**Kick-off: window-cleaning spray drone**

City property departments clean the windows of schools and offices from hired lifts. Several will tender for a folding quadcopter that sprays the glass, fed through a hose from a pump on the ground. We expect to build 600 a year. It is a premium tool: reliability and service come before price, though bids are compared on price too.

**The supply.** The pump gives 500 litres an hour at 110 bar at the aircraft's coupling, and 200 bar if its relief valve sticks. The hose is 10 mm across with a 1/4 inch pressure-washer quick coupling. At full working height the filled hose hangs with 1.5 kg.

**In the air**
- Take-off mass, hanging hose included: 9 kg at most, the limit of the customers' flight permits.
- Half an hour of work on one charge.
- The spray leaves at least 200 mm ahead of the propellers' sweep.
- The jet can be aimed from 30 degrees down to 5 degrees up while the aircraft hovers.
- It keeps its distance from the glass and sees obstacles on every side.
- Water stops if power fails.

**On the ground**
- Ready to fly, it fits on a trailer deck of 1.6 by 1.4 m.
- One operator unfolds and folds it by hand, without tools.
- Batteries, propellers and nozzle are changed on site with ordinary keys.
- It survives a 3 g landing on two feet.
- It works in rain and its own spray: IP45.

**Our side.** We build light aircraft and their equipment, and assemble by hand at benches. Tooling money goes only to shapes that will stay the same for years. Whatever carries the nozzle will change as customers ask for other sprays.

# The design

## What the jet and the hose demand

At 110 bar water leaves at √(2 × 11 MPa / 1,000 kg/m³) = 148 m/s. With 0.139 kg/s the recoil is 21 N. I size the nozzle's mount for twice that, 42 N.

The permit leaves 9 − 1.5 = 7.5 kg for aircraft and washing kit. Each rotor then lifts 88 / 4 = 22 N in hover. Other loads are 48 N of peak thrust per rotor and 120 N on each of two feet in a hard landing.

## Choices that set the layout

| Choice | Taken | Alternative | Why the alternative loses |
|---|---|---|---|
| Propellers | four, 533 mm | four, 380 mm | Hover power rises by 533/380 = 1.4, so the same batteries last 22 minutes |
| Batteries | two in parallel, 40 A plugs | one large pack, one such plug | The peak is 64 A |
| Aiming | nozzle tilts up and down | nozzle sweeps sideways | At 20° it yaws with 21 × 0.78 × sin 20° = 5.6 N m; shifting all lift to one diagonal pair gives only 4 × 0.65 = 2.6 N m |
| Aiming | nozzle tilts | aircraft pitches 30° | Thrust then pushes forward with 88 × tan 30° = 51 N |

The front blade tips sweep 561 mm ahead of the centre. A lance carries the nozzle to 825 mm. The hose hangs 52 mm behind the centre, where 1.5 kg gives back 0.77 N m of the lance's nose weight.

## A jet at the end of a lance

The lance is an 18 × 1 mm carbon tube, held in two saddles 51 mm apart. With the nozzle 35° down, 42 N × sin 35° = 24 N lifts its tip. Over 715 mm to the front saddle that is at most 17 N m, or 80 MPa on a section of 215 mm³.

The jet's line crosses the tilt axis, so recoil does not turn the nozzle. It does load the two acetal bushes, with about 113 N together. At a friction of 0.25 and a 4 mm radius the servo needs 0.11 N m, plus the water line's stiffness, which has to be measured. It gives 0.8 N m lasting and 2.5 N m at the peak. Two equal cranks and a link keep it inside a sealed case above the nozzle.

## Lift while spraying

Each propeller sits directly on an inverted outrunner: 0.8 N m lasting, 1.4 N m peak, 4,600 rpm. Hover takes about 0.65 N m. Total peak thrust is 4 × 48 = 192 N, 2.2 times the weight at 9 kg.

To hold still against 21 N the aircraft leans nose-down by arctan(21/88) = 13°, so 5° up takes 18° on the nozzle, or 21° at low windows, where little hose hangs and the lean grows to arctan(21/74) = 16°. The nozzle therefore tilts 25° up; with 10° the jet would still point 3° down. At 5° up the jet pitches the nose down with about 8 N m, and the front rotors rise to 30 N each. That needs 0.65 × 30/22 = 0.89 N m, above the lasting rating.

Thrust enters the motor base through the lower of two 688 bearings; a wave spring preloads the pair. At the hinge's ferrule a 22 × 1 mm arm tube carries 48 N × 267 mm = 12.8 N m, which is 39 MPa.

## Arms that fold past each other

The front hinge axes lean 16° and the rear ones 6°. Folded, the front motors rise 82 mm and the rear ones drop 30 mm, so they pass one above the other. A ribbed sleeve on an M28 × 2 thread locks each hinge; its cone closes a slit tongue on the ferrule and takes out the play. Eight turns free it.

No catch holds a folded arm, which could strike its carrier. On each side a 400 mm hook-and-loop strap is therefore to tie both folded arms to the leg's strut. The two straps, not in the model yet, are to be packed with the aircraft and stay on the ground in flight, since a loose end could reach a blade.

## Body, legs and water

A deck frame carries arms, legs, body shell and batteries. The packs slide in from the tail beside a narrow spine, behind one latch. Their lower runner is 9 mm wide and the upper guides take 4 mm, so a pack enters only one way up.

The struts are 24 mm carbon tubes. On landing, 120 N bends one at its socket's mouth with at most √(12.5² + 18²) = 22 N m, about 58 MPa.

Water runs from the quick plug through an elbow and a normally closed valve into a 4 mm bore line inside the lance. At 11 m/s the line costs about 2.5 bar. The orifice is 1.3 mm. At 200 bar the plug's groove, with 1.3 mm of wall round a 7 mm bore, sees 20 × 7 / 2.6 = 54 MPa.

## Pieces

| Pieces | Material | Process | What it asks of the shape |
|---|---|---|---|
| Deck and belly frames, leg sockets, lock sleeves, blades | PA6-GF30 | injection moulding | draft, even walls, inserts for the frames' machine screws |
| Body shell, top cover, battery halves | PC-ABS V0 | injection moulding, paint | slides or a drill jig for side openings |
| Pod caps, domes, belly box, controller cap | ASA | injection moulding | hollow shapes that a core can leave |
| Motor mounts, tube clamps, root caps | aluminium A380 | die casting | draft; the mounts' threads tapped in a jig |
| Hinge roots, ferrules, motor bases, bells, nozzle block | aluminium 6061-T6 | turning, some milling | round bodies, off-centre and cross holes from jigs |
| Hubs, lance saddles and caps | aluminium 6061-T6 | milling | two set-ups; three for the saddles, tapped at top and bottom |
| Belly bracket; box lid | aluminium 5052-H32; 7075-T6 | laser cutting; bracket bent | flat blanks |
| Inlet, elbow, nozzle holder, nozzle | stainless 316 | turning | straight drilled waterways |
| Head housing and lid | PA12 | sintering | no mould, so the head can change |
| Gaskets | EPDM foam or rubber | laser cutting | flat outlines |

Carbon tubes, stators, magnets, bearings, cells, servo, valve, cameras and hoses are bought.

## Power, wires and sight

Two 12-cell packs hold 2 × 5.9 Ah × 45.6 V = 538 Wh. The power board fuses each arm at 20 A. Power, signal and aerial leads pass through the hinge's hollow middle to a pod over each motor, which houses its speed controller. The kit cable runs down the left cheek into the belly box; one branch follows the water line through the lance.

Six stereo modules look in six directions, and a radar ranger on the head measures the distance to the glass.

## Building and servicing it

Each arm is finished with motor, controller and closed pod before it meets the deck. Shell, electronics, arms and leg sockets follow, then belly frame, top cover, batteries with their latch, and legs. The washing kit is built on its lid, and the ready-crimped water line is threaded in through a slot in the lance. Box, propellers and hose come last.

A propeller comes off with two M3 screws, the nozzle with an 11 mm spanner while a 13 mm one steadies its holder. The bench sets the propeller's screws in threadlocker. Forgotten on site, that could shed it, so each spare propeller is to be packed with two new patch-locked screws, which the parts list still lacks. The hose's sleeve is reached through a 60 mm opening in the box.

## Check against the brief

- **9 kg with a 1.5 kg hose: missed.** The budget is 7.5 kg, but the pieces and wires add up to an estimated 8.3 kg, still to be weighed. That makes 9.8 kg, or leaves only 0.7 kg for hose.
- **Half an hour: missed.** 538 Wh / 1,050 W gives 31 minutes at 9 kg, to empty. At 9.8 kg it is about 27 minutes. With a fifth kept for landing: 25 and 22.
- **500 l/h at 110 bar: to be tested;** the orifice passes it at a discharge factor of 0.7, less about 1% for the line.
- **200 bar: to be tested;** the plug's groove is worked above, and the valve is rated for 200 bar.
- **Spray 200 mm ahead: met,** 255 mm with the nozzle fully down. It then hangs 124 mm below the blades, so the lean, still 13° at 7.5 kg because a steep jet pushes back less, leaves about 220 mm.
- **Aim: missed.** The nozzle turns from 35° down to 25° up, more than the 21° that the lean can ask for. But at 9.8 kg and 5° up the front motors need about 0.95 N m, above their lasting 0.8 N m.
- **Distance and obstacles: missed below, else to be tested.** The lance and box hide an estimated third of each downward camera's view. The raised jet crosses the ranger's beam, so the ranger has to be tested with the jet on.
- **Water stops without power: met,** by the normally closed valve.
- **1.6 × 1.4 m: met,** 1.40 × 1.25 m over blade tips, ranger and aerials.
- **Folding by hand: met.** Eight turns of a ribbed sleeve free each arm, and the lance stays on. The straps for the folded arms are still to come.
- **Changes on site: met for batteries and nozzle,** by a hand latch and two spanners; for propellers only once their patch-locked screws are supplied.
- **3 g landing: to be tested** on the moulded leg sockets and at the struts' bolt holes.
- **IP45: missed at the motors, else to be tested.** Their bells' open 9.5 mm vents let in the 1 mm wire that the 4 must keep out. The body's fan inlet and the belly's outlets are only meshed, so the boards are varnished.
- **Price: not costed.** Moulds go to lasting shapes; the nozzle head needs none.

## To do next

The model below has none of this yet; all six hold up its release.

1. Shed 0.8 kg and whatever 3 adds, hinges and motor mounts first. If that fails, ask the buyer whether a shorter hose will do.
2. Fit denser, dearer cells and land at 20%: 1,050 W × 0.5 h / 0.8 = 656 Wh for 9 kg, in packs no heavier than today's. That leaves no margin, so first measure the draw while spraying, when the front rotors pull harder.
3. Find motors and controllers for 1.0 N m lasting, a tenth above the 0.89 N m needed at 9 kg, at some mass.
4. Move the downward cameras to the belly box's floor, with a cable that lets the box come off; test their view past the hose.
5. Cover the motors' vents with mesh finer than 1 mm, and measure how hot the windings then run.
6. Add the two straps and the spare propellers' screws to the parts list.

design.py (build123d, millimetres) builds the pieces and their assembly, and ends with product, the parts list, where each made piece names the folder of its shop programs. Its other words: bodies: what moves as one, the first standing still; joins: how the copies of a body hold; joints: a tree, each at 0 in the pose drawn; stops: copies that meet at the end of a range; loops: pins that close a linkage; order: each copy with the way it comes from, and how far; show: about six seconds of the product at work; yearly: how many are made in a year; spec: the ratings, loads, sizes and flows of such a product; drives: what moves each axis; tools: tool points with their payload; balances: it walks, flies, swims or balances; harnesses: wires and cables with their ends, holds and runs, cut to length; tolerances: datums, sizes and fits that matter, by piece. Part 1 of 4:

FILE: design.py
"""Window-cleaning spray drone: a folding quadcopter with a hose-fed washing kit. The lance points to -x."""

import math
from collections import namedtuple
from functools import cache

from build123d import *


CUT, ADD = Mode.SUBTRACT, Mode.ADD
PITCH = {2: 0.4, 2.5: 0.45, 3: 0.5, 4: 0.7, 8: 1, 10: 1, 14: 1.5, 28: 2}  # fine pitches from M8 up
CLEAR = {2: 2.4, 2.5: 2.9, 3: 3.4, 4: 4.5}
Bore = namedtuple("Bore", "at along d depth tapped through", defaults=(False, False))
UP, DOWN = (0, 0, 1), (0, 0, -1)


def tan(angle):
    return math.tan(math.radians(angle))


def polar(r, angle):
    return r * math.cos(math.radians(angle)), r * math.sin(math.radians(angle))


def both(half):
    """A list of points or corners on the +y side, closed by its mirror image."""
    return [*half, *[(x, -y, *rest) for x, y, *rest in reversed(half)]]


def oblong(x0, x1, half_width, r):
    return both([(x0, half_width, r), (x1, half_width, r)])


def stepped(z, *steps, edge=0.3, bore=False):
    """A turned outline of (diameter, z) from steps (diameter, end), with its free corners chamfered."""
    out, sign = [], -1 if bore else 1
    for k, (d, end) in enumerate(steps):
        free = [not 0 <= n < len(steps) or sign * (d - steps[n][0]) > 4 * edge for n in (k - 1, k + 1)]
        out += [(d - sign * 2 * edge, z), (d, z + edge)] if free[0] else [(d, z)]
        out += [(d, end - edge), (d - sign * 2 * edge, end)] if free[1] else [(d, end)]
        z = end
    return out


# ---- Skeleton. Heights of body, arm and rotor pieces count from the plane of the arms.
ARM_HEIGHT, LANCE_HEIGHT = 272, 160
ArmKind = namedtuple("ArmKind", "x heading pivot length lean fold")  # x: where the arm's line crosses the middle
FRONT = ArmKind(x=-78, heading=121, pivot=94, length=327, lean=16, fold=115)
REAR = ArmKind(x=83, heading=56, pivot=88, length=291, lean=-6, fold=100)
Arm = namedtuple("Arm", "name kind side spin blade_angle")  # spin +1: anticlockwise from above
ARMS = [Arm("front left", FRONT, -1, -1, 22), Arm("front right", FRONT, 1, 1, 121),
        Arm("rear left", REAR, -1, 1, 135), Arm("rear right", REAR, 1, -1, 31)]

# ---- Chassis: arm roots and leg sockets are screwed to the deck frame; the belly frame closes under them
CHASSIS_PLAN = both([(-132, 34, 12), (-115, 54, 12), (-80, 60, 40), (-45, 63, 40), (104, 63, 12), (123, 28, 12)])
BELLY_Z, BELLY_CHINE, BELLY_TUCK, DECK_Z, FRAME_WALL = -20, -8, 8, 19, 2.5
STUB_D, SPIGOT_D, KEY_FLATS, KEY_W, KEY_RIB = 32, 26, 23, 4.4, 4
CLAMP_GAP, ROOT_CAP_W, ROOT_CAP_H, ROOT_CAP_SCREWS = 0.5, 10, 8, both([(0, 17.5)])  # a cap clamps each root's inner end
MOUTH_AT, MOUTH_SPAN, MOUTH_GAP, MOUTH_EAR_R = -35, 19.5, 0.3, 5  # two screws draw the belly onto each root, across a gap
WAIST_SCREWS, LIP_W, LIP_H, LIP_PLAY = both([(-36, 55.5), (36, 55.5)]), 1.1, 2, 0.15  # the belly's lip enters the deck
WELL_D, WELL_BOSS_D, WELL_FLOOR, BOSS_D, PILOT_D = 6.4, 10.4, 3, 6.4, 2.4  # for 2.9 mm thread-forming screws
SMALL_BOSS_D, SMALL_PILOT_D = 5, 1.8  # for 2.2 mm thread-forming screws
INSERT_D, INSERT_L, INSERT_BOSS_D, INSERT_BOSS_H = 4, 6, 8, 9.5
BELLY_POINTS = both([(-29, 33), (49, 33)])  # payload mount: 4 x M3 at 78 x 66
OUTLET_SLOTS, OUTLET_Y = [-64 + 5 * k for k in range(5)], (16, 44)  # cooling air leaves here
DOWN_EYE_X, CHIN_Z, DOWN_BEACON_AT = -110, -27, (-82, -16)  # ahead of the belly box, to either side of the lance
HATCH, SPINE_HATCH = (-76, -50, 50), (62, 82, 7)  # cable ways through deck and shell floor (x0, x1, half width)
SHELL_SCREWS = [(-82, 31), (-82, -31), (-36, 0), (94, 0)]
TIE_W, TIE_Z, NOTCH_TIE_Y = 2, (0.5, DECK_Z), 49  # two ribs cross the deck from leg to leg, and one bridges each leg's notch
RADIO_X, RADIO_Z, RADIO_PILOT_L, RADIO_SIZE, RADIO_HOLES = 7, 0, 6, (76, 54), both([(-33.5, 22.5), (33.5, 22.5)])

# ---- Body shell (head, spine and tray) and top cover
SHELL_WALL, SHELL_DRAFT, TRAY_Z, RIM_Z, GASKET_GAP, GASKET_T = 2, 1, 106, 112, 1.7, 2.5
FACE_SEAL_W, FACE_SEAL_T, REBATE = 1.5, 1, 0.8  # frame gaskets round the windows and screws of cameras and sockets
RIM_SEAL_T, RIM_SEAL_GAP = 1.5, 1  # foam under the pod caps, the controller cap and the head lid
MESH_T, OUTLET_MESH = 0.3, (27, 33)  # behind the cooling slots
BULKHEAD_X, SPINE_END, SPINE_HALF = -42, 108, 12
HEAD_PLAN = both([(-133, 34, 8), (-116, 55, 10), (-80, 61, 20), (BULKHEAD_X, 64, 5)])
SPINE_PLAN, SPINE_ROOM = (oblong(BULKHEAD_X - 14, SPINE_END, SPINE_HALF, r) for r in (2.5, 4))
TRAY_PLAN = both([(-136, 38, 12), (-119, 59, 14), (-80, 64, 40), (-42, 67, 40), (100, 67, 12), (116, 40, 12)])
EAVE_Z, ROOF_Z, ROOF_TUCK = 130, 138, 8
CHEEK_EDGE, CHEEK_T = (-7, -17), 1  # raised panel ahead of each battery: its front edge at foot and top, from the middle of its wall
FLUTES, FLUTE_D = both([(-123.5, 43.5)]), 9  # down the head's corners, under the front cover screws
COVER_SCREWS, COVER_SEAT = FLUTES + both([(-30, 54), (94, 53)]), 120
FRONT_EYE_Z, SIDE_EYE_Z, REAR_EYE_Z, UP_EYE_X, CAMERA_Z, FAN_Z, TOP_BEACON_X = 95, 72, 121, -115, 68, 35, 82
BREATHERS, BREATHER_Z, BREATHER_D = (-14, -1), 121, 6
EYE_SIZE, EYE_SCREWS = (60, 14, 9), [(-8, 0), (8, 0)]
EYE_WINDOWS = [(-23, 8), (23, 8), (-15, 4), (15, 4)]  # x and diameter of the stereo lenses, the ranger's sender and its receiver
CAMERA_SIZE, CAMERA_LENS_D, CAMERA_SCREWS = (32, 19, 18), 14, [(-12, 0), (12, 0)]
FAN_SIZE, FAN_T, FAN_SCREWS, INLET_SLOTS = 25, 7, [(-10, -10), (10, 10)], (-9, -4.5, 0, 4.5, 9)
BEACON_D, BUTTON_AT, BUTTON_D, BUTTON_L, PORT_AT, PORT_NOSE = 12, (-94, -22), 12, 10, (-27, 22), (12, 7)
PORT_PINS, PIN_HOLE_D = [(x, y) for y in (-1.25, 1.25) for x in (-3.75, -1.25, 1.25, 3.75)], 1
SINK_X, SINK_HALF, SINK_H, SINK_BASE, SINK_LEG, SINK_FIN, SINK_FINS = (-120, -78), 24, 24, 3.5, 6.5, 1.8, 4
SINK_Y = SINK_HALF - SINK_LEG / 2
SINK_FEET, COMPUTER_SCREWS, COMPUTER_HALF, COMPUTER_T = both([(-86, SINK_Y)]), both([(-105, SINK_Y)]), 36, 8
VIDEO_X, VIDEO_SIZE, VIDEO_SCREWS = -104, (30, 20, 7), [(-12, 0), (12, 0)]  # the video transmitter, on the heat sink's side
VIDEO_SOCKETS, VIDEO_AERIAL_Z = {"feed": (0, -4), "left": (-6, 6), "right": (4, 6)}, 82
SINK_BORES = [*[Bore((x, y, 0), UP, 3, 7, True) for x, y in SINK_FEET],
              *[Bore((x, y, SINK_H), DOWN, 3, 9, True) for x, y in COMPUTER_SCREWS],
              *[Bore((VIDEO_X + x, SINK_HALF, SINK_H / 2), (0, -1, 0), 2.5, SINK_LEG, True, True) for x, _ in VIDEO_SCREWS]]
COMPUTER_SOCKETS = {"pilot": (-92, 0), "front": (-83, 0), "left": (-96, -28), "right": (-96, 28), "up": (-113, -24),
                    "down": (-92, -14), "rear": (-83, 14), "link": (-84, 28), "power": (-84, -28), "fan": (-113, 24), "video": (-92, 14)}
POWER_SIZE, POWER_Z = (108, 68), 68
ARM_SOCKETS = [(22.5, 45), (-22.5, -45), (7.5, 35), (-7.5, -35)]  # power and signal, along the board's lower edge
FLIGHT_X, FLIGHT_SIZE, FLIGHT_HOLES = 28, (90, 70), both([(-40, 30), (40, 30)])
FLIGHT_SEAT, DAMPER_H, DAMPER_L, DAMPER_NECK, DAMPER_BORE, BOARD_T = 117, 2, 5, 3.7, 2.8, 1.6

# ---- Batteries and their latch
PACK_X, PACK_Y, PACK_Z = 40, 39.5, (DECK_Z + TRAY_Z) / 2
PACK_L, PACK_W, PACK_H, PACK_WALL, PACK_BEVEL, PACK_BAND = 160, 54, 82, 1.6, 12, 18
RUNNER_H, RUNNER_W, RUNNER_PLAY, RAIL_W, RAIL_H, RAIL_X = 86.6, 4, 0.6, 1.5, 2.2, (-38, 106)
KEEL_W = 9  # the lower runner is too wide for the upper rails, so a pack goes in only one way up
BAND_RIBS, BAND_STEP = [7 * k for k in range(-4, 5)], 0.4
PACK_PEGS, PACK_PEG_D = [(x, 42) for x in (-65, 65)], 1.2  # locate the halves for cementing
CELLS, CELLS_X, CELLS_H, CELLS_W, BLADE_PLUG, PLUG_OUT = 12, (-70, 67), 74, PACK_W - 2 * PACK_WALL, (24, 10), 13
GUARD_X, CELL_TAB_Y = (-77, -72), (-22, 22)  # the management module, and a tab to it from each end and junction of the cells
SOCKET_SIZE, SOCKET_SCREWS, SOCKET_LEG_Y, SOCKET_LEG_D = (16, 44, 12), [(0, -18), (0, 18)], 8, 3.2
SOCKET_PINS = both([(-1.3, 1.3), (1.3, 1.3)])  # data, clock, wake and bay number
LATCH_X, LATCH_SIZE, LATCH_PIN_D, LATCH_SHOULDER = PACK_X + PACK_L / 2 + 0.5, (50, 22, 4), 4, 6
LATCH_RING_R, LATCH_PEG_D, LATCH_PEG_L = 9.5, 4, 2.5  # the latch rubs on a ring, whose two notches stop its pegs
DISCS, DISC_T, DISC_H, DISCS_FITTED = 3, 0.3, 0.55, 1.2  # disc springs press it on with 100 N, which holds 0.28 N m

# ---- Arm hinge. Along z of each piece, from the pin outward; the arm folds toward +x, the pin lies along y.
ARM_TUBE_D, TUBE_WALL, GLUE = 22, 1, 0.2
ROOT_END, KEY_AT, KNUCKLE, TONGUE, TONGUE_END, TONGUE_D, CONE_L = -63, -58, -22, 11, 24, 30, 4
ROOT_BORE, NOSE_BORE, SLOT_R, CABLE_SLOT = 20, 12, 4.5, (8.4, 22)
NOSE_D, TONGUE_SLIT = ROOT_BORE - 0.05, (3.4, -2, 1.6)  # the slit (width, end, corners) lets the sleeve's cone close the tongue on the nose
DOWEL_D, DOWEL_L, DOWEL_AT, DOWEL_TOP = 2, 6, 32.5, 12.6  # a dowel in the ferrule enters a notch in the tube, and sets the rotor upright
THREAD_D, THREAD_FROM, FERRULE_END, TUBE_FROM = 28, 28, 60, 31  # M28 x 2
ROOT_OUT = [*stepped(ROOT_END, (SPIGOT_D, KNUCKLE), (STUB_D, TONGUE), edge=0.5), (TONGUE_D, TONGUE),
            (TONGUE_D, TONGUE_END - CONE_L), (THREAD_D + 0.4, TONGUE_END)]
ROOT_IN = stepped(ROOT_END, (ROOT_BORE, TONGUE_END), edge=0.5, bore=True)
FERRULE_OUT = [(NOSE_D - 4, -6), (NOSE_D, 0, ROOT_BORE / 2), (NOSE_D, THREAD_FROM), *stepped(THREAD_FROM, (THREAD_D, FERRULE_END), edge=1.4)]
FERRULE_IN = stepped(-6, (NOSE_BORE, TUBE_FROM), (ARM_TUBE_D + GLUE, FERRULE_END), edge=0.5, bore=True)
PIN_D, PIN_L, BUSH_D, BUSH_FROM, BUSH_L, BUSH_SEAT = 4, 10, 6, 6.4, 3.1, 3.3  # each bush is shut in between its seat and the root
ROOT_BORES = [Bore((0, STUB_D / 2, 0), (0, -1, 0), PIN_D, STUB_D, through=True)]
FERRULE_BORES = [*[Bore((0, side * NOSE_D / 2, 0), (0, -side, 0), BUSH_D, BUSH_SEAT) for side in (-1, 1)],
                 Bore((0, NOSE_D / 2, 0), (0, -1, 0), CLEAR[PIN_D], NOSE_D, through=True),
                 Bore((-THREAD_D / 2, 0, DOWEL_AT), (1, 0, 0), DOWEL_D, (THREAD_D - ARM_TUBE_D) / 2, through=True)]
HINGE_BUSH_OUT = [(BUSH_D - 1, 0), (BUSH_D + 0.08, 0.4), (BUSH_D + 0.08, BUSH_L)]
HINGE_BUSH_IN = [(PIN_D + 0.1, 0), (PIN_D + 0.1, BUSH_L)]
SLEEVE_FROM, SLEEVE_RIBS, SLEEVE_RIB_R, SLEEVE_RIB_END, SLEEVE_FREE = 12, 12, 18.7, 42, 16  # SLEEVE_FREE: the travel that frees the hinge
SLEEVE_OUT = [(2 * SLEEVE_RIB_R + 0.4, SLEEVE_FROM), (2 * SLEEVE_RIB_R + 0.2, SLEEVE_FROM + 5), (35.4, SLEEVE_FROM + 6), (34.2, FERRULE_END - 2),
              (31.6, FERRULE_END + 1)]
SLEEVE_IN = [(TONGUE_D + 1.4, SLEEVE_FROM), (TONGUE_D + 0.4, SLEEVE_FROM + 1), (TONGUE_D + 0.2, TONGUE_END - CONE_L - 0.5),
             (THREAD_D, TONGUE_END + 1), (THREAD_D, FERRULE_END + 1)]
GROMMET_L, GROMMET_BORE, GROMMET_GRIP = 6, 4.6, 0.5

# ---- Motor pod. Origin on the motor's axis, +x outward along the arm.
POD_BACK, POD_NOSE, POD_HALF, POD_DRAFT = -36, 34, 21, 3
MOUNT_Z, MOUNT_WALL, MOUNT_FLOOR, CLAMP_END, CLAMP_WALL, POD_PORT_D = -14, 2, 2.5, -60, 2.5, 17
CLAMP_SCREWS, CLAMP_EAR_D, CLAMP_EAR_H, MOUNT_EAR_H = both([(-55.5, 15.5), (-42, 15.5)]), 7.6, 5, 7
CAP_SCREWS, CAP_EAR_T, PEG_X, PEG_D = both([(-8, 24.5)]), 3.5, -50, 3
CAP_WALL, CAP_SHOULDER, CAP_H, TOWER_BACK = 1.6, 16, 36, -14
POD_RIBS, POD_RIB_W, POD_RIB_OUT, POD_RIB_H = (-29, -24.5, -20, -15.5, -0.5, 4, 8.5), 2, 2.2, 12  # cooling ribs; the cap's continue them
FIN_FOOT, FIN_KNEE, FIN_TIP = (-9, 27, 11, CAP_H), (-5, 24, 8, 54), (0, 13, 4.8, 116)  # x0, x1, half width, z
LENS_W, LENS_H, LENS_RIM = 16, 29, 1.5
DOME_X, DOME_D, DOME_TOP_D, DOME_H, DOME_R, DOME_WALL = 12, 50, 45, 39, 9, 1.8
SKIRT_D, SKIRT_H = 51.2, 9
GNSS_SCREWS, GNSS_BASE = both([(DOME_X, 11)]), 5
AERIAL_L, FIN_AERIAL_L, AERIAL_W, AERIAL_T, COAX_SOCKET = 34, 70, 6, 1, (2, 1.2)  # with a U.FL socket at one end
ESC_Z, ESC_HOLES = -6, both([(0, 14)])
ESC_PLAN = both([(-32, 17.5, 3), (13, 17.5, 3), (30, 11.5, 3)])
ESC_WIRES_X, ESC_WIRE_D = -16, 1.55
ESC_WIRES = both([(ESC_WIRES_X, 2.4)])
PAD_X, PAD_HALF = (14, 20), 12.5  # thermal pad under the transistors, as squeezed

# ---- Motor: 6009 outrunner, bell downward
MOTOR_D, MOTOR_PILOT_D, SHAFT_D, BEARING_D, BEARING_W, RACE_D = 67, 20, 8, 16, 5, 10.4  # 688 bearings
BEARING_SEAT, FLOATING_SEAT = BEARING_D - 0.015, BEARING_D + 0.01  # N7 below, where the thrust goes in; H7 above
PRELOAD_GAP = 1  # a wave spring under the upper outer ring preloads both bearings with 25 N
MOTOR_SCREWS = [polar(15, 45 + 90 * k) for k in range(4)]  # 4 x M3 on a 30 mm circle
BASE_TOP, FLANGE_Z, STATOR_Z, BASE_END, BELL_Z, LEAD_X = -12, -20, (-33, -24), -36, -42, 25
STATOR_D, STATOR_BORE, STATOR_SLOTS, POLES, AIR_GAP, RING_BORE = 60, 22, 24, 28, 0.3, 64.4
VENT_D, BASE_VENTS = 9.5, [polar(LEAD_X, 60 * k) for k in range(6)]  # the first passes the phase leads
BASE_OUT = [*stepped(BASE_END, (STATOR_BORE - 0.04, STATOR_Z[1]), (25, FLANGE_Z), (MOTOR_D, FLANGE_Z + 2))[:-1],
            (39, MOUNT_Z), (MOTOR_PILOT_D - 0.1, MOUNT_Z), (MOTOR_PILOT_D - 0.1, BASE_TOP - 0.4), (MOTOR_PILOT_D - 0.9, BASE_TOP)]
SPRING_Z = BASE_TOP - BEARING_W - PRELOAD_GAP
BASE_IN = stepped(BASE_END, (BEARING_SEAT, BASE_END + BEARING_W), (14, SPRING_Z), (FLOATING_SEAT, BASE_TOP), bore=True)
BASE_BORES = [*[Bore((x, y, MOUNT_Z), DOWN, 3, MOUNT_Z - FLANGE_Z, True, True) for x, y in MOTOR_SCREWS],
              *[Bore((x, y, FLANGE_Z), UP, VENT_D, MOUNT_Z - FLANGE_Z, through=True) for x, y in BASE_VENTS]]
RING_Z, MAGNET_Z, HUB_SCREWS = (BELL_Z + 1.2, FLANGE_Z - 0.8), (-34, -23), both([(0, 9.5)])
BELL_OUT = stepped(BELL_Z, (MOTOR_D, RING_Z[0]), (RING_BORE - 0.04, BELL_Z + 3.5), (27, BASE_END - 0.8), (RACE_D, BASE_END), edge=0.2)
BELL_IN = [(SHAFT_D - 0.03, BELL_Z), (SHAFT_D - 0.03, BASE_END)]  # centres the shaft, whose head and screw clamp the bell
BELL_VENTS = [polar(24, 30 + 60 * k) for k in range(6)]  # pass cooling air and let water out
BELL_BORES = [*[Bore((x, y, BELL_Z), UP, 3, 5.2, True, True) for x, y in HUB_SCREWS],
              *[Bore((x, y, BELL_Z), UP, VENT_D, 3.5, through=True) for x, y in BELL_VENTS]]
RING_OUT, RING_IN = stepped(RING_Z[0], (MOTOR_D, RING_Z[1]), edge=0.2), stepped(RING_Z[0], (RING_BORE, RING_Z[1]), bore=True)
SHAFT_HEAD_D, SHAFT_TOP, SHAFT_CAP_T = 11, BASE_TOP - 0.6, 1.6  # the shaft ends short, so that the cap always clamps the inner rings
SHAFT_OUT = stepped(BELL_Z - 2, (SHAFT_HEAD_D - 0.04, BELL_Z), (SHAFT_D - 0.01, SHAFT_TOP))
SHAFT_BORES = [Bore((0, 0, SHAFT_TOP), DOWN, 4, 8, True)]
SPACER_OUT, SPACER_IN = ([(d, BASE_END + BEARING_W), (d, BASE_TOP - BEARING_W)] for d in (RACE_D, SHAFT_D + 0.2))
SHAFT_CAP_OUT, SHAFT_CAP_IN = [(RACE_D, 0), (RACE_D, SHAFT_CAP_T)], [(4.2, 0), (4.2, SHAFT_CAP_T)]

# ---- Propeller: 533 x 254
BLADE_PIN_R, BLADE_PIN_D, NECK_W, NECK_T, NECK_X, WASHER_T, WAVE_T = 22, 5, 16, 6.4, (-7.7, 15), 1, 0.5
WAVE_SQUEEZE = 0.25
HUB_L, HUB_W, HUB_T, BLOCK_HALF, BLOCK_R, STRAP_W, STRAP_T = 60, 16, 7.1, 13.5, 3, 12, 1.5
HUB_H = HUB_T + NECK_T + 2 * WASHER_T + WAVE_T
BLADE_PINS, BLADE_SHOULDER, BLADE_THREAD = [(BLADE_PIN_R, 0), (-BLADE_PIN_R, 0)], 12, 4
HUB_HOLES, HUB_HOLE_D = both([(-8, 8), (8, 8)]), 7.5  # lighten the block
PIN_SEAT_Z = HUB_H + STRAP_T - BLADE_SHOULDER  # hub and strap take a blade's pull of 850 N on the screw's shoulder
PIN_POSITION = 0.05  # true position of the blade screws' holes in hub and strap, so that both screws go in
STRAP_BORES = [Bore((x, y, STRAP_T), DOWN, BLADE_PIN_D, STRAP_T, through=True) for x, y in BLADE_PINS]
BLADE_Z, BLADE_EDGE = BELL_Z - HUB_T - WASHER_T - NECK_T / 2, 0.8
BLADE_ROWS = [(8, 13, 5, 0), (17, 14.5, 5.2, 2), (28, 28, 5, 14), (42, 46, 4.6, 22), (58, 53, 4.4, 23), (80, 51, 4, 21.5),
              (110, 45, 3.5, 17), (145, 38, 3, 13.5), (180, 31, 2.4, 11.5), (210, 25, 2, 10), (232, 19, 1.6, 9),
              (244.5, 12, 1.3, 8.5)]  # from the pin: distance, chord, thickness, angle
CORNER = (BLOCK_HALF - BLOCK_R - BLADE_PIN_R, BLOCK_HALF - BLOCK_R)  # the hub's corner that stops a folded blade
BLADE_FOLD = round(math.degrees(math.atan2(CORNER[1], CORNER[0]) - math.asin((NECK_W / 2 + BLOCK_R) / math.hypot(*CORNER))), 1)

# ---- Legs
KNEE_Y, TRACK, FOOT_D, FOOT_L, SKID_D, SKID_L, STRUT_D = 70, 384, 24, 22, 16, 316, 24
LEG_DROP, LEG_OUT = ARM_HEIGHT - FOOT_D / 2, TRACK / 2 - KNEE_Y
LEG_L, LEG_SPLAY = math.hypot(LEG_DROP, LEG_OUT), math.degrees(math.atan2(LEG_OUT, LEG_DROP))
SOCKET_D, SOCKET_MOUTH, SOCKET_SLIT, LOCK_AT, LOCK_HALF = 32, -42, (2.6, -8), -31, 17  # the leg bolt draws the slit (width, end) shut
STRUT_PLAY = 0.1  # ground off the strut, for its reamed socket
SOLE_Y, SOLE_HALF, SOLE_T, SOLE_DRAFT, SOLE_SCREW_X = (28, 59.5), 25, 4.5, 0.6, 20.5  # the socket's flange under the deck
SOLE_SCREWS = [(x, y) for x in (-SOLE_SCREW_X, SOLE_SCREW_X) for y in (SOLE_Y[0] + 4, SOLE_Y[1] - 4)]
HEEL_HALF, HEEL_Z = 14.7, -15  # a ribbed heel under the flange carries the splay
HEEL = [(30, -1, 0.5), (63, -1, 0.5), (63, HEEL_Z, 2), (50, HEEL_Z, 4), (30, -12, 3)]
HEEL_POCKET = [(33.5, -SOLE_T - 0.6, 1), (59.5, -SOLE_T - 0.6, 1), (59.5, HEEL_Z + 3.5, 1), (50.5, HEEL_Z + 3.5, 1), (33.5, -9, 1)]
SOLE_RIB = [(49, -1, 0.5), (52, -1, 0.5), (52, HEEL_Z + 2, 1), (49, HEEL_Z + 2, 1)]  # backs the flange beside its outer screws
SOCKET_BORE = Bore((0, 0, SOCKET_MOUTH), UP, STRUT_D, -SOCKET_MOUTH)
TEE_L, TEE_D, TEE_STEM_D, TEE_H, TEE_SEAT = 70, 21, 29, 50, 20
TEE_KEY = 3  # two ribs on the seat enter notches in the strut, and set the skid straight
SOCKET_IN = [(STRUT_D + 1.4, SOCKET_MOUTH), (STRUT_D - 0.6, SOCKET_MOUTH + 1), (STRUT_D - 1.4, 2), (8, 11.5, 12)]
TEE_IN = [(15, 10.5), (STRUT_D - 2.5, TEE_SEAT - 2), (STRUT_D - 2.4, TEE_SEAT), (STRUT_D + GLUE, TEE_SEAT), (STRUT_D + 0.75, TEE_H)]
LOCK_NUT_D, LOCK_NUT_L = 19, 13
LOCK_NUT_OUT = stepped(0, (11, 3), (LOCK_NUT_D, LOCK_NUT_L), edge=0.8)
LOCK_NUT_BORES = [Bore((0, 0, 0), UP, 4, LOCK_NUT_L, True, True)]
BUNG_D, BUNG_L = STRUT_D - 2 * TUBE_WALL - GLUE, 12  # keeps the leg bolt from crushing the strut
BUNG_OUT, BUNG_BORES = stepped(-BUNG_L / 2, (BUNG_D, BUNG_L / 2), edge=0.5), [Bore((BUNG_D / 2, 0, 0), (-1, 0, 0), 4.2, BUNG_D, through=True)]

# ---- Washing kit. Heights count from the lance.
BOX_PLAN = both([(-71, 56, 5), (45, 56, 220), (127, 35, 5)])
BOX_FLOOR, LID_Z, LID_T, BOX_WALL, BOX_DRAFT, HOSE_X, HOSE_D, HOSE_L, HOSE_LEAN = -90, 35, 2, 1.6, 1, 52, 10, 800, 2
POSTS, DRAINS = [(-36, 42), (-36, -42), (112, 0)], both([(-60, 44), (112, 24)])
REACH_D, REACH_RIM = 60, 5  # two fingers reach the hose coupling's sleeve through the floor
POST_L = LID_Z - BOX_FLOOR - BOX_WALL
POST_OUT, POST_BORES = stepped(0, (6, POST_L)), [Bore((0, 0, 0), UP, 3, 8, True), Bore((0, 0, POST_L), DOWN, 3, 8, True)]
BRACKET_X, BRACKET_HALF, BRACKET_T, BRACKET_FOOT, BRACKET_R, BRACKET_CORNER = (-40, 60), 40, 2, 18, 2, 4
BRACKET_H = ARM_HEIGHT + BELLY_Z - LANCE_HEIGHT - LID_Z - LID_T
BRACKET_WINDOW, BRACKET_LEG_WINDOW, BRACKET_SCREWS, CLINCH_D = (60, 46), (28, 44), both([(-51.5, 30), (71.5, 30)]), 4.2
BRACKET_BORES = [Bore((x, y, -BRACKET_H), UP, CLINCH_D, BRACKET_T, through=True) for x, y in BRACKET_SCREWS]
LID_GROMMET, LID_GROMMET_D = (-20, -46), 10
LANCE_D, LANCE_X, LANCE_SLOT, LINER_T = 18, (-762, -7), (-640, -530, 10.6), 0.8  # the slot passes the water line's crimped nipple
SADDLES, SADDLE_T, SADDLE_HALF, SADDLE_SCREW_Y, LANCE_CAP_H = (-63, -12), 10, 17.5, 13.2, 13
SADDLE_BORES = [*[Bore((y, CLAMP_GAP, SADDLE_T / 2), (0, 1, 0), 3, 8, True) for y in (-SADDLE_SCREW_Y, SADDLE_SCREW_Y)],
                *[Bore((y, LID_Z, SADDLE_T / 2), (0, -1, 0), 3, 8, True) for y in (-SADDLE_SCREW_Y, SADDLE_SCREW_Y)]]

# ---- Water train: quick plug, elbow, valve and line. DIN 3852 ports M14 x 1.5 and M10 x 1 with bonded seals
SEAL_T, STUD_L, SMALL_STUD_L, VALVE_H, ELBOW_Z, ELBOW_D, ELBOW_HALF, ELBOW_FLAT = 1.5, 12, 8, 30, -26, 25, 9, 9.6
VALVE_GAP = 1.5  # the valve's taper stud seals in its thread, so it is turned on until the coil lies level, clear of the lid
ELBOW_SCREWS = both([(0, 4.5)])
ELBOW_OUT = stepped(ELBOW_Z, (21, -ELBOW_HALF), (ELBOW_D, ELBOW_HALF), (17, LID_Z))
ELBOW_BORES = [Bore((0, 0, ELBOW_Z), UP, 14, STUD_L + 1, True), Bore((0, 0, ELBOW_Z), UP, 6, -ELBOW_Z),
               Bore((-ELBOW_FLAT, 0, 0), (1, 0, 0), 10, SMALL_STUD_L, True), *[Bore((x, y, LID_Z), DOWN, 4, 10, True) for x, y in ELBOW_SCREWS]]
INLET_L, INLET_D, INLET_FLATS, RELIEF_D, RELIEF_L = 27, 21, 17, 11.8, 2.5
QUICK_D, QUICK_L, QUICK_GROOVE_D, QUICK_GROOVE = 11.8, 17, 9.6, (8, 12)  # 1/4 inch pressure-washer quick plug
STRAINER_D, STRAINER_L = 7, 22  # a thimble in the plug's mouth, pulled out for cleaning
STRAINER_RIM_D, STRAINER_RIM_L = 7.2, 2  # its rubber rim grips the bore while the hose is off
INLET_Z = ELBOW_Z - SEAL_T - INLET_L
INLET_OUT = [(QUICK_D - 1.4, 0), (QUICK_D, 1.2), (QUICK_D, QUICK_GROOVE[0]), *[(QUICK_GROOVE_D, z) for z in QUICK_GROOVE],
             (QUICK_D, QUICK_GROOVE[1]), (QUICK_D, QUICK_L), *stepped(QUICK_L, (INLET_D, INLET_L)), (RELIEF_D, INLET_L),
             (RELIEF_D, INLET_L + RELIEF_L), (14, INLET_L + RELIEF_L), (14, INLET_L + STUD_L - 1), (12, INLET_L + STUD_L)]
INLET_BORES = [Bore((0, 0, 0), UP, STRAINER_D, STRAINER_L), Bore((0, 0, INLET_L + STUD_L), DOWN, 5, 18)]
INLET_FLAT_Z = (QUICK_L - 0.5, INLET_L - 2.5)

# ---- Nozzle head. Origin on the lance's axis, over the tilt axis.
# The jet stays in the aircraft's middle plane, so its 21 N recoil gives no yaw; the rotors' thrust holds its pitch, about 8 N m at 5 degrees up
HEAD_X, NOZZLE_Z, TILT_DOWN, TILT_UP = -783, -41, -35, 25  # the tilt's range; in hover the aircraft's lean takes up to 16 degrees off it
CASE_X, CASE_HALF, CASE_Z, CASE_WALL, CASE_RIBS = (-51, 21), 18, (-10, 16), 2, (-5, 1, 7, 13)
CASE_PLAN, HEAD_LID_Z, HEAD_PORT_D = oblong(*CASE_X, CASE_HALF, 3), CASE_Z[1] + RIM_SEAL_GAP, 10
COLLAR_D, COLLAR_END, PINCH_AT, PINCH_Z = 24, 42, (29, -14), (-6, 8)
HUMP_X, HUMP_HALF, HUMP_TOP, HEAD_LID_SCREWS, HEAD_BOSS_D, HEAD_PIP_D = (-24, 20), 13, 34, both([(-37, 16.5), (15, 15.6)]), 6.4, 3.6
SERVO_X, SERVO_HALF, SERVO_T, SERVO_SCREWS = (-30, 10), 10, 23.5, [(-6.5, -10), (6.5, -10)]  # it lies on its side
SERVO_Z, SERVO_FACE = CASE_Z[0] + CASE_WALL + SERVO_HALF, CASE_HALF - CASE_WALL
SERVO_TOP, SHAFT_GLAND = SERVO_Z + SERVO_HALF, (10.5, 1.8)  # diameter and depth, for an O-ring 8 x 1.5
RECEIVER_X, RECEIVER_HALF, RECEIVER_T, RECEIVER_PORT_Y = (-19, 5), 8, 8, 4
RECEIVER_Z, RECEIVER_PORT_Z = SERVO_TOP + RECEIVER_T / 2, SERVO_TOP + 2.5
WHIPS, WHIP_D, WHIP_SEAL_D, WHIP_SEAL = [(1, 13, 168), (-13, 18, 141)], 2.5, 5, (13, 17)  # foot x, forward lean, length
RANGER_SIZE, RANGER_Z, RANGER_LENS_D, RANGER_LENS_L, RANGER_SCREWS = (26, 18, 9), 4, 10, 8, [(-9, 0), (9, 0)]
# Along the tilt axis and the servo's, from the middle plane toward the near side. Two equal cranks and a link join them.
DRUM_D, DRUM_HALF, DRUM_FLATS, JOURNAL_D, JOURNAL_FLATS = 24, 8.9, 18, 8, 6
SWIVEL_D, SWIVEL_BORE, SWIVEL_FROM = 16, 10, 10
CRANK_R, CRANK_T, CRANK_AT, CRANK_HUB_D, LINK_W, LINK_T, LINK_PIN_D, LINK_SHOULDER = 13, 4, 19.2, 14, 9, 2.5, 4, 3
JOURNAL_END = CRANK_AT + CRANK_T - 0.2
CRANK_PLAY = 0.15  # in its cut hole; the crank screw clamps it against the shaft's shoulders
CRANK_BORES = [Bore((0, CRANK_R, CRANK_T), DOWN, 3, CRANK_T, True, True)]
LINK_BORES = [Bore((x, 0, LINK_T), DOWN, LINK_PIN_D, LINK_T, through=True) for x in (0, SERVO_Z - NOZZLE_Z)]
SWIVEL_BUSH_L, SWIVEL_FLANGE_D, SWIVEL_FLANGE_T = 4.8, 13, 1  # nozzle block and crank shut the flanges in
SWIVEL_BUSH_OUT = stepped(0, (SWIVEL_FLANGE_D, SWIVEL_FLANGE_T), (SWIVEL_BORE + 0.08, SWIVEL_BUSH_L))
SWIVEL_BUSH_IN = [(JOURNAL_D + 0.1, 0), (JOURNAL_D + 0.1, SWIVEL_BUSH_L)]  # closes by 0.06 when pressed in
HOLDER_L, HOLDER_D, GLAND_D, GLAND_DEPTH, TIP_L, TIP_D = 22.5, 15.8, 11.8, 1.2, 10, 13.6
SHANK_D, SHANK_L = 14, DRUM_FLATS + 0.2  # the stainless holder runs right through the block, which stays dry
NOZZLE_BLOCK_OUT = stepped(-DRUM_HALF, (DRUM_D, DRUM_HALF), (JOURNAL_D - 0.04, JOURNAL_END))
NOZZLE_BLOCK_BORES = [Bore((0, 0, JOURNAL_END), DOWN, 4, 9, True), Bore((0, DRUM_FLATS / 2, 0), (0, -1, 0), SHANK_D, DRUM_FLATS, through=True)]
ORIFICE = 1.3  # sharp-edged; 500 litres an hour at 110 bar
HOLDER_OUT = stepped(-SHANK_L, (SHANK_D - 0.04, 0), (HOLDER_D, HOLDER_L), edge=0.2)
HOLDER_BORES = [Bore((0, 0, HOLDER_L), DOWN, 8, 10, True), Bore((0, 0, -SHANK_L), UP, 10, SMALL_STUD_L + 1, True),
                Bore((0, 0, -SHANK_L), UP, 4, 28)]
HOLDER_FLATS, HOLDER_FLAT_Z, TIP_FLATS, TIP_FLAT_Z = 13, (3, 11), 11, (4, TIP_L + 1)
TIP_OUT = [(6.6, -8), (8, -7.3), (8, 0), *stepped(0, (TIP_D, TIP_L), edge=0.5)]
TIP_BORES = [Bore((0, 0, -8), UP, 3, 14), Bore((0, 0, TIP_L), DOWN, ORIFICE, 4)]
LINE_D, FITTING_L, NIPPLE_D, COUPLING_L = 7, 19, 10, 46

# ---- Roof module
CARRIER_T, CARRIER_SCREWS, STUB_AERIALS, STUB_AERIAL_H = 1.5, both([(-68, 50), (55, 50)]), [(-94, -61), (14, -66)], 32
CARRIER_PLAN = [(-74, 57, 5), (61, 57, 5), (61, -57, 5), (24, -57, 3), (20, -72, 4), (8, -72, 4), (4, -57, 3), (-78, -57, 3),
                (-96, -69, 4), (-103, -58, 4), (-74, -38, 5)]
CARRIER_WINDOW, PORT_WINDOW = (18, 46, 40), (16, 10)
MODULE_X, MODULE_HALF, MODULE_H, MODULE_WALL, MODULE_SCREWS = (-58, 4), 54, 28.5, 1.8, [(-63, 0), (9, 0)]
MODULE_PLAN, MODULE_Z, KIT_CABLE_Y = oblong(*MODULE_X, MODULE_HALF, 15), CARRIER_T + RIM_SEAL_GAP, -28
MODULE_NOTCHES = [(MODULE_X[0] + MODULE_WALL / 2, KIT_CABLE_Y), (MODULE_X[1] - MODULE_WALL / 2, -25)]  # kit cable; both aerial leads
NOTCH_W, NOTCH_H = 13, 15.5  # a split grommet fills each notch
CABLE_BORES, COAX_BORES = [(0, 7.5, 3.8)], [(y, 13, 1.1) for y in (3.6, -3.6)]  # y, z and diameter
WASHER_X, WASHER_SIZE, WASHER_HOLES, STANDOFF_L = -27, (44, 88), both([(-17, 39), (17, 39)]), 6


# ================================================================ Features
def outline(corners, z=0, inset=0):
    """The face inside clockwise corners (x, y, radius) at height z, drawn in by inset."""
    points, arcs = [Vector(x, y, z) for x, y, _ in corners], []
    for k, point in enumerate(points):
        come, go = (point - points[k - 1]).normalized(), (points[(k + 1) % len(points)] - point).normalized()
        first, second = come.cross(Vector(UP)), go.cross(Vector(UP))
        convex = 1 if come.cross(go).Z < 0 else -1
        r = convex * max(corners[k][2] - convex * inset, 0.5)
        centre = point + (first + second) * ((inset + r) / (1 + first.dot(second)))
        arcs.append([centre - way * r for way in (first, (first + second).normalized(), second)])
    edges = [e for k, arc in enumerate(arcs) for e in (Edge.make_line(arcs[k - 1][2], arc[0]), Edge.make_three_point_arc(*arc))]
    return Face(Wire(edges))


def drafted(face, rise, angle):
    """A level face extruded up or down, with its sides leaning in by the angle."""
    prism = Solid.extrude(face, (0, 0, rise))
    sides = [f for f in prism.faces() if abs(f.normal_at().Z) < 0.5]
    return prism.draft(sides, Plane(face.center(), z_dir=(0, 0, rise)), angle) if angle else prism


def skin(plan, levels, mode=ADD):
    """A body on one plan, through levels (z, inset)."""
    for pair in zip(levels, levels[1:]):
        (z0, wide), (z1, narrow) = sorted(pair, key=lambda level: level[1])
        add(drafted(outline(plan, z0, wide), z1 - z0, math.degrees(math.atan2(narrow - wide, abs(z1 - z0)))), mode=mode)


def blend(body, radius, *levels):
    """Rounds the edges that lie at these heights."""
    fillet([edge for edge in body.edges() if any(abs(edge.center().Z - z) < 0.01 for z in levels)], radius)


def plate(plan, z0, z1, mode=ADD):
    extrude(outline(plan, z0), z1 - z0, dir=UP, mode=mode)


def pegs(points, z0, z1, d, draft=0, mode=ADD, at=Location()):
    """Round bosses or holes, d across at z0 and narrowing toward z1."""
    high, toward = abs(z1 - z0), UP if z1 > z0 else DOWN
    bases = [Plane((x, y, z0), x_dir=(1, 0, 0), z_dir=toward) for x, y in points]
    add([at * (Solid.make_cone(d / 2, d / 2 - high * tan(draft), high, base) if draft else Solid.make_cylinder(d / 2, high, base))
         for base in bases], mode=mode)


def peg(z0, z1, d, draft=0, mode=ADD, at=Location()):
    pegs([(0, 0)], z0, z1, d, draft, mode, at)


def slab(xs, ys, zs, draft=0, mode=ADD, at=Location()):
    """A rib, pad or window between pairs of limits (a single number: so far to each side), narrowing from the first z to the second."""
    (x0, x1), (y0, y1), (z0, z1) = [v if isinstance(v, tuple) else (-v, v) for v in (xs, ys, zs)]
    foot = Face(Wire.make_polygon([(x0, y0, z0), (x1, y0, z0), (x1, y1, z0), (x0, y1, z0)]))
    rib = drafted(foot, z1 - z0, draft)
    add([place * rib for place in (at if isinstance(at, list) else [at])], mode=mode)


def turned(outside, inside=None, mode=ADD, at=Location()):
    """A body of revolution about z between two outlines of (diameter, z); a third number is the radius of the arc that leads there."""
    points = [*outside, *(reversed(inside) if inside else [(0, outside[-1][1]), (0, outside[0][1])]), outside[0]]
    with BuildSketch(Plane.XZ) as half:
        with BuildLine():
            for (d0, z0, *_), (d1, z1, *arc) in zip(points, points[1:]):
                if arc:
                    RadiusArc((d0 / 2, z0), (d1 / 2, z1), -arc[0])
                else:
                    Line((d0 / 2, z0), (d1 / 2, z1))
        make_face()
    revolve(at * half.sketch, Axis.Z.located(at), mode=mode)


def drill_of(bore):
    """Diameter and full-size depth of the drill for a bore: a blind thread is drilled three pitches deeper."""
    if not bore.tapped:
        return bore.d, bore.depth
    return round(bore.d - PITCH[bore.d], 2), bore.depth + (0 if bore.through else 3 * PITCH[bore.d])


def drilled(bores):
    for bore in bores:
        mouth = Location(Plane(bore.at, z_dir=bore.along))
        peg(0, bore.depth, bore.d, mode=CUT, at=mouth)
        if not bore.through:
            d, depth = drill_of(bore)
            peg(0, depth, d, mode=CUT, at=mouth)
            add(mouth * Pos(Z=depth) * Solid.make_cone(d / 2, 0, d / 2 / tan(59)), mode=CUT)


def spanner_flats(across, zs):
    slab(across, (across / 2, across), zs, mode=CUT, at=[Rot(Z=0), Rot(Z=180)])


def point(place, x=0, y=0, z=0):
    return [round(v, 3) for v in (place * Pos(x, y, z)).position]


def way(place, x=0, y=0, z=0):
    return [round(v, 6) for v in ((place * Pos(x, y, z)).position - place.position).normalized()]


def facing(origin, out, along):
    """A place whose z points along out and whose x along along."""
    return Location(Plane(origin, x_dir=along, z_dir=out))


def on_wall(plan, edge, z, inset, lean, offset=0):
    """A place on the wall that follows a corner of the plan: z out of the wall, x level, y up."""
    a, b = Vector(*plan[edge][:2], z), Vector(*plan[(edge + 1) % len(plan)][:2], z)
    along = (a - b).normalized()
    out = along.cross(Vector(UP))
    return facing((a + b) / 2 - out * inset + along * offset, out + Vector(0, 0, tan(lean)), along)


def in_head(edge, z, offset=0):
    return on_wall(HEAD_PLAN, edge, z, SHELL_WALL + (TRAY_Z - z) * tan(SHELL_DRAFT), -SHELL_DRAFT, offset)


def in_cover(edge, z, offset=0):
    return on_wall(TRAY_PLAN, edge, z, SHELL_WALL + (z - RIM_Z - GASKET_GAP) * tan(2), 2, offset)


def in_cap(edge, z, offset=0):
    return on_wall(pod_plan(), edge, z, CAP_WALL + z * tan(POD_DRAFT), POD_DRAFT, offset)


def pod_plan(back=POD_BACK):
    return both([(back, POD_HALF, 6), (14, POD_HALF, 20), (POD_NOSE, 15, 5)])


# ================================================================ Places on the body
FLIP, ALONG_X = Rot(X=180), Location(Plane.YZ)


def arm_line(arm):
    """At the hinge pin, x outward along the arm, z up."""
    return Pos(arm.kind.x, 0) * Rot(Z=arm.side * arm.kind.heading) * Pos(arm.kind.pivot, 0)


def hinge(arm):
    """At the hinge pin, z outward along the arm, x the way it folds."""
    folds_left = (arm.kind is FRONT) == (arm.side < 0)
    return arm_line(arm) * Rot(X=arm.kind.lean if folds_left else 180 - arm.kind.lean) * ALONG_X


def on_arms(along, span):
    """A point to each side of each arm's line."""
    return [tuple((arm_line(a) * Pos(along, y)).position)[:2] for a in ARMS for y in (-span, span)]


ARM_LINES, SIDES = [arm_line(a) for a in ARMS], [Rot(Z=180), Rot(Z=0)]
ROOT_SCREWS, MOUTH_SCREWS = on_arms(KEY_AT, ROOT_CAP_SCREWS[0][1]), on_arms(MOUTH_AT, MOUTH_SPAN)
LEG_SCREWS = [(side * x, side * y) for side in (-1, 1) for x, y in SOLE_SCREWS]
CHASSIS_SCREWS = MOUTH_SCREWS + WAIST_SCREWS
INNER_SCREWS = [at for at in CHASSIS_SCREWS if outline(CHASSIS_PLAN, 0, INSERT_D).is_inside(at)]
DECK_INSERTS = ROOT_SCREWS + LEG_SCREWS + CHASSIS_SCREWS
RADIO_POINTS = [(RADIO_X + x, y) for x, y in RADIO_HOLES]
FLIGHT_POINTS = [(FLIGHT_X + x, y) for x, y in FLIGHT_HOLES]
WASHER_POINTS = [(WASHER_X + x, y) for x, y in WASHER_HOLES]
EYES = {"front": in_head(7, FRONT_EYE_Z), "left": in_head(5, SIDE_EYE_Z) * Rot(Z=90), "right": in_head(1, SIDE_EYE_Z) * Rot(Z=90),
        "up": Pos(UP_EYE_X, 0, ROOF_Z - SHELL_WALL) * Rot(Z=90), "rear": in_cover(5, REAR_EYE_Z),
        "down": Pos(DOWN_EYE_X, 0, CHIN_Z + FRAME_WALL) * FLIP * Rot(Z=90)}
BEACONS = [Pos(TOP_BEACON_X, 0, ROOF_Z - SHELL_WALL), Pos(*DOWN_BEACON_AT, BELLY_Z + FRAME_WALL) * FLIP]
CAMERA, FAN = in_head(7, CAMERA_Z), in_head(7, FAN_Z)
SOCKETS = [in_head(3, PACK_Z, y) for y in (-PACK_Y, PACK_Y)]
BREATHER_SEATS = [in_cover(7, BREATHER_Z, x - (TRAY_PLAN[3][0] + TRAY_PLAN[4][0]) / 2) for x in BREATHERS]
LATCH, LATCH_BOSS_Z = Pos(LATCH_X, 0, PACK_Z) * ALONG_X, LATCH_SIZE[2] + DISCS_FITTED - LATCH_SHOULDER
LENS = in_cap(2, 0)
RANGER = facing((CASE_X[0] + CASE_WALL, 0, RANGER_Z), (-1, 0, 0), (0, -1, 0))
SERVO_AXIS, TILT_AXIS = (facing((0, 0, z), (0, -1, 0), DOWN) for z in (SERVO_Z, NOZZLE_Z))  # y points to the tail
WHIP_FEET = [Pos(x, 0, SERVO_TOP + RECEIVER_T) * Rot(Y=-lean) for x, lean, _ in WHIPS]


# ================================================================ Body
def eye_holes(at):
    for x, d in EYE_WINDOWS:
        pegs([(x, 0)], -0.5, 4, d + 0.3, mode=CUT, at=at)
    pegs(EYE_SCREWS, -0.5, 4, CLEAR[2], mode=CUT, at=at)


def stubs(side, d):
    """Half-round seats for the arm roots, below (-1) or above (+1) the parting."""
    for line in ARM_LINES:
        with BuildSketch(Plane(line)) as strip:
            with Locations((KEY_AT, 0)):
                Rectangle(KNUCKLE - KEY_AT, d / 2, align=(Align.MIN, Align.MIN if side > 0 else Align.MAX))
        revolve(strip.sketch, Axis.X.located(line), 180)


def mouth_ears(side):
    ears = drafted(outline(oblong(MOUTH_AT - 14, MOUTH_AT + MOUTH_EAR_R, MOUTH_SPAN + MOUTH_EAR_R, MOUTH_EAR_R)), side * WELL_FLOOR, 2)
    add([line * ears for line in ARM_LINES])

def key_ribs():
    """Taken from the deck's room: a saddle over each spigot's inner end, which enters its flat."""
    for arm in ARMS:
        with BuildPart(mode=Mode.PRIVATE) as rib:
            slab((KEY_AT - KEY_RIB / 2, KEY_AT + KEY_RIB / 2), ROOT_CAP_SCREWS[0][1], (0, DECK_Z), -0.5, at=arm_line(arm))
            with BuildSketch(Plane(hinge(arm) * Pos(Z=KEY_AT))):
                Circle(SPIGOT_D / 2)
                Rectangle(STUB_D, KEY_FLATS, mode=Mode.INTERSECT)
            extrude(amount=KEY_W, both=True, mode=CUT)
        add(rib.part, mode=CUT)


def lips(play):
    """The inner half of the wall, carried over the parting along the nose and both sides."""
    nose, side, zs = CHASSIS_PLAN[0][0] + FRAME_WALL, CHASSIS_PLAN[3][1] - FRAME_WALL, (0, LIP_H + play)
    slab((nose - LIP_W - play, nose + 2 * play), 22 + play, zs, 1)
    for y in (-1, 1):
        slab((44 - play, 84 + play), tuple(sorted((y * (side - 2 * play), y * (side + LIP_W + play)))), zs, 1)


def chin(wall):
    """A blister that carries the downward vision module below the front roots."""
    half_x, half_y = (size / 2 + FRAME_WALL + 1 for size in EYE_SIZE[1::-1])
    skin(oblong(DOWN_EYE_X - half_x, DOWN_EYE_X + half_x, half_y, 5), [(CHIN_Z + wall, wall + 0.5), (BELLY_Z + FRAME_WALL, wall)])


def wall_ties(bosses, width, zs):
    """Taken from a frame's room: a rib from each boss to the side wall."""
    for x, y in bosses:
        slab((x - width / 2, x + width / 2), tuple(sorted((y, math.copysign(KNEE_Y, y)))), zs, -0.5, CUT)


@cache
def belly_room():
    floor = BELLY_Z + FRAME_WALL
    with BuildPart() as room:
        skin(CHASSIS_PLAN, [(0, FRAME_WALL), (BELLY_CHINE + 0.7, FRAME_WALL + 0.3), (floor, BELLY_TUCK + 1.3)])
        blend(room, 1.5, floor)
        stubs(-1, SPIGOT_D)
        chin(FRAME_WALL)
        pegs(CHASSIS_SCREWS, 0, BELLY_Z, WELL_BOSS_D, -1, CUT)
        wall_ties(INNER_SCREWS, 8, (0, BELLY_Z))
        pegs(BELLY_POINTS, BELLY_Z, BELLY_Z + INSERT_BOSS_H, INSERT_BOSS_D + 0.4, 1, CUT)
        slab(HEEL_HALF + 0.6, (SOLE_Y[0], KNEE_Y), (0, HEEL_Z - 0.3), 1, at=SIDES)
        slab((KEY_AT, KNUCKLE + 1), MOUTH_SPAN + 12, (-MOUTH_GAP, 0), at=ARM_LINES)
    return room.part


def make_belly_frame():
    with BuildPart() as frame:
        skin(CHASSIS_PLAN, [(0, 0), (BELLY_CHINE, 0.3), (BELLY_Z, BELLY_TUCK)])
        blend(frame, 3, BELLY_CHINE, BELLY_Z)
        stubs(-1, STUB_D)
        mouth_ears(-1)
        chin(0)
        add(belly_room(), mode=CUT)
        lips(0)
        pegs(CHASSIS_SCREWS, -WELL_FLOOR, BELLY_Z - 1, WELL_D, -1, CUT)
        pegs(CHASSIS_SCREWS, -WELL_FLOOR, 0, CLEAR[3], mode=CUT)
        pegs(BELLY_POINTS, BELLY_Z, BELLY_Z + INSERT_L + 1.5, INSERT_D, mode=CUT)
        slab(1, OUTLET_Y, (BELLY_Z, BELLY_Z + FRAME_WALL), mode=CUT, at=[Pos(x, 0) * side for x in OUTLET_SLOTS for side in SIDES])
        eye_holes(EYES["down"])
        peg(0, 4, BEACON_D + 0.2, mode=CUT, at=BEACONS[1])
    return frame.part


def hatches(z0, z1):
    for x0, x1, half in (HATCH, SPINE_HATCH):
        plate(oblong(x0, x1, half, 4), z0, z1, CUT)


def rails(z0, z1, runner):
    """Two pairs of ribs, between which the batteries' runners slide."""
    beside = (runner + RUNNER_PLAY + RAIL_W) / 2
    slab(RAIL_X, RAIL_W / 2, (z0, z1), 1, at=[Pos(0, y + side) for y in (-PACK_Y, PACK_Y) for side in (-beside, beside)])


@cache
def deck_room():
    ceiling = DECK_Z - FRAME_WALL
    with BuildPart() as room:
        skin(CHASSIS_PLAN, [(0, FRAME_WALL), (ceiling, FRAME_WALL + 0.45)])
        slab(TIE_W / 2, KNEE_Y, TIE_Z, -0.5, CUT, [side * Pos(SOLE_SCREW_X, 0) for side in SIDES])
        slab(SOLE_SCREW_X, TIE_W / 2, TIE_Z, -0.5, CUT, [side * Pos(0, NOTCH_TIE_Y) for side in SIDES])
        blend(room, 1, ceiling)
        stubs(1, SPIGOT_D)
        lips(LIP_PLAY)
        for side in SIDES:
            peg(SOLE_Y[1] - 2, KNEE_Y, 2 * HEEL_HALF, at=side * Rot(X=-90))
        key_ribs()
        pegs(DECK_INSERTS, 0, DECK_Z, INSERT_BOSS_D, -0.5, CUT)
        wall_ties(INNER_SCREWS, TIE_W, TIE_Z)
        pegs(RADIO_POINTS, RADIO_Z, DECK_Z, SMALL_BOSS_D, -0.5, CUT)
        pegs(DECK_INSERTS, 0, INSERT_L + 1.5, INSERT_D)
        pegs(ROOT_SCREWS + LEG_SCREWS + INNER_SCREWS, INSERT_L, ceiling, INSERT_D - 0.2, 0.5)
        pegs(RADIO_POINTS, RADIO_Z, RADIO_Z + RADIO_PILOT_L, SMALL_PILOT_D)
    return room.part


def make_deck_frame():
    ceiling = DECK_Z - FRAME_WALL
    with BuildPart() as frame:
        skin(CHASSIS_PLAN, [(0, 0), (DECK_Z, 0.5)])
        stubs(1, STUB_D)
        mouth_ears(1)
        pegs(MOUTH_SCREWS, 0, INSERT_BOSS_H, INSERT_BOSS_D + 0.6, 1)
        slab((MOUTH_AT - 1.5, MOUTH_AT + 1.5), MOUTH_SPAN, (0, INSERT_BOSS_H), 1, at=ARM_LINES)
        add(deck_room(), mode=CUT)
        rails(DECK_Z, DECK_Z + RAIL_H, KEEL_W)
        hatches(ceiling, DECK_Z)
        pegs(SHELL_SCREWS + SINK_FEET, ceiling, DECK_Z, CLEAR[3], mode=CUT)
    return frame.part


def tub_levels(wall, top, draft):
    return [(z, wall + (TRAY_Z - z) * tan(draft)) for z in (DECK_Z + wall, top)]


@cache
def shell_room():
    tray_floor = TRAY_Z + SHELL_WALL
    with BuildPart() as room:
        skin(HEAD_PLAN, tub_levels(SHELL_WALL, tray_floor, SHELL_DRAFT))
        blend(room, 1, DECK_Z + SHELL_WALL)
        pegs(FLUTES, tray_floor, DECK_Z, FLUTE_D + 2 * SHELL_WALL, -SHELL_DRAFT, CUT)
        skin(SPINE_ROOM, tub_levels(SHELL_WALL, tray_floor, 0.6))
        skin(TRAY_PLAN, [(tray_floor, SHELL_WALL + 0.2), (RIM_Z, SHELL_WALL)])
        pegs(SHELL_SCREWS, DECK_Z + 11, DECK_Z, BOSS_D, -1, CUT)
    return room.part


SIDE_WINDOWS = [Bore(point(EYES[side], x, 0, SHELL_WALL + 0.2), way(EYES[side], z=-1), d, SHELL_WALL + 0.5, through=True) for side in ("left", "right")
                for x, d in [(x, d + 0.3) for x, d in EYE_WINDOWS] + [(x, CLEAR[2]) for x, _ in EYE_SCREWS]]


def cheeks():
    """A raised panel with bevelled edges on each side of the head; it widens upward, as the mould draws."""
    (foot, top), high = CHEEK_EDGE, TRAY_Z - DECK_Z + 0.5
    for edge, aft in ((2, -1), (4, 1)):
        panel = [Face(Wire.make_polygon([(aft * x, y, SHELL_WALL + z) for x, y in
                                         ((foot + bevel, 1 + bevel), (14 - bevel, 1 + bevel), (15 - bevel, high), (top + bevel, high))]))
                 for z, bevel in ((-0.5, 0), (CHEEK_T, 2))]
        loft([in_head(edge, DECK_Z) * face for face in panel], ruled=True)
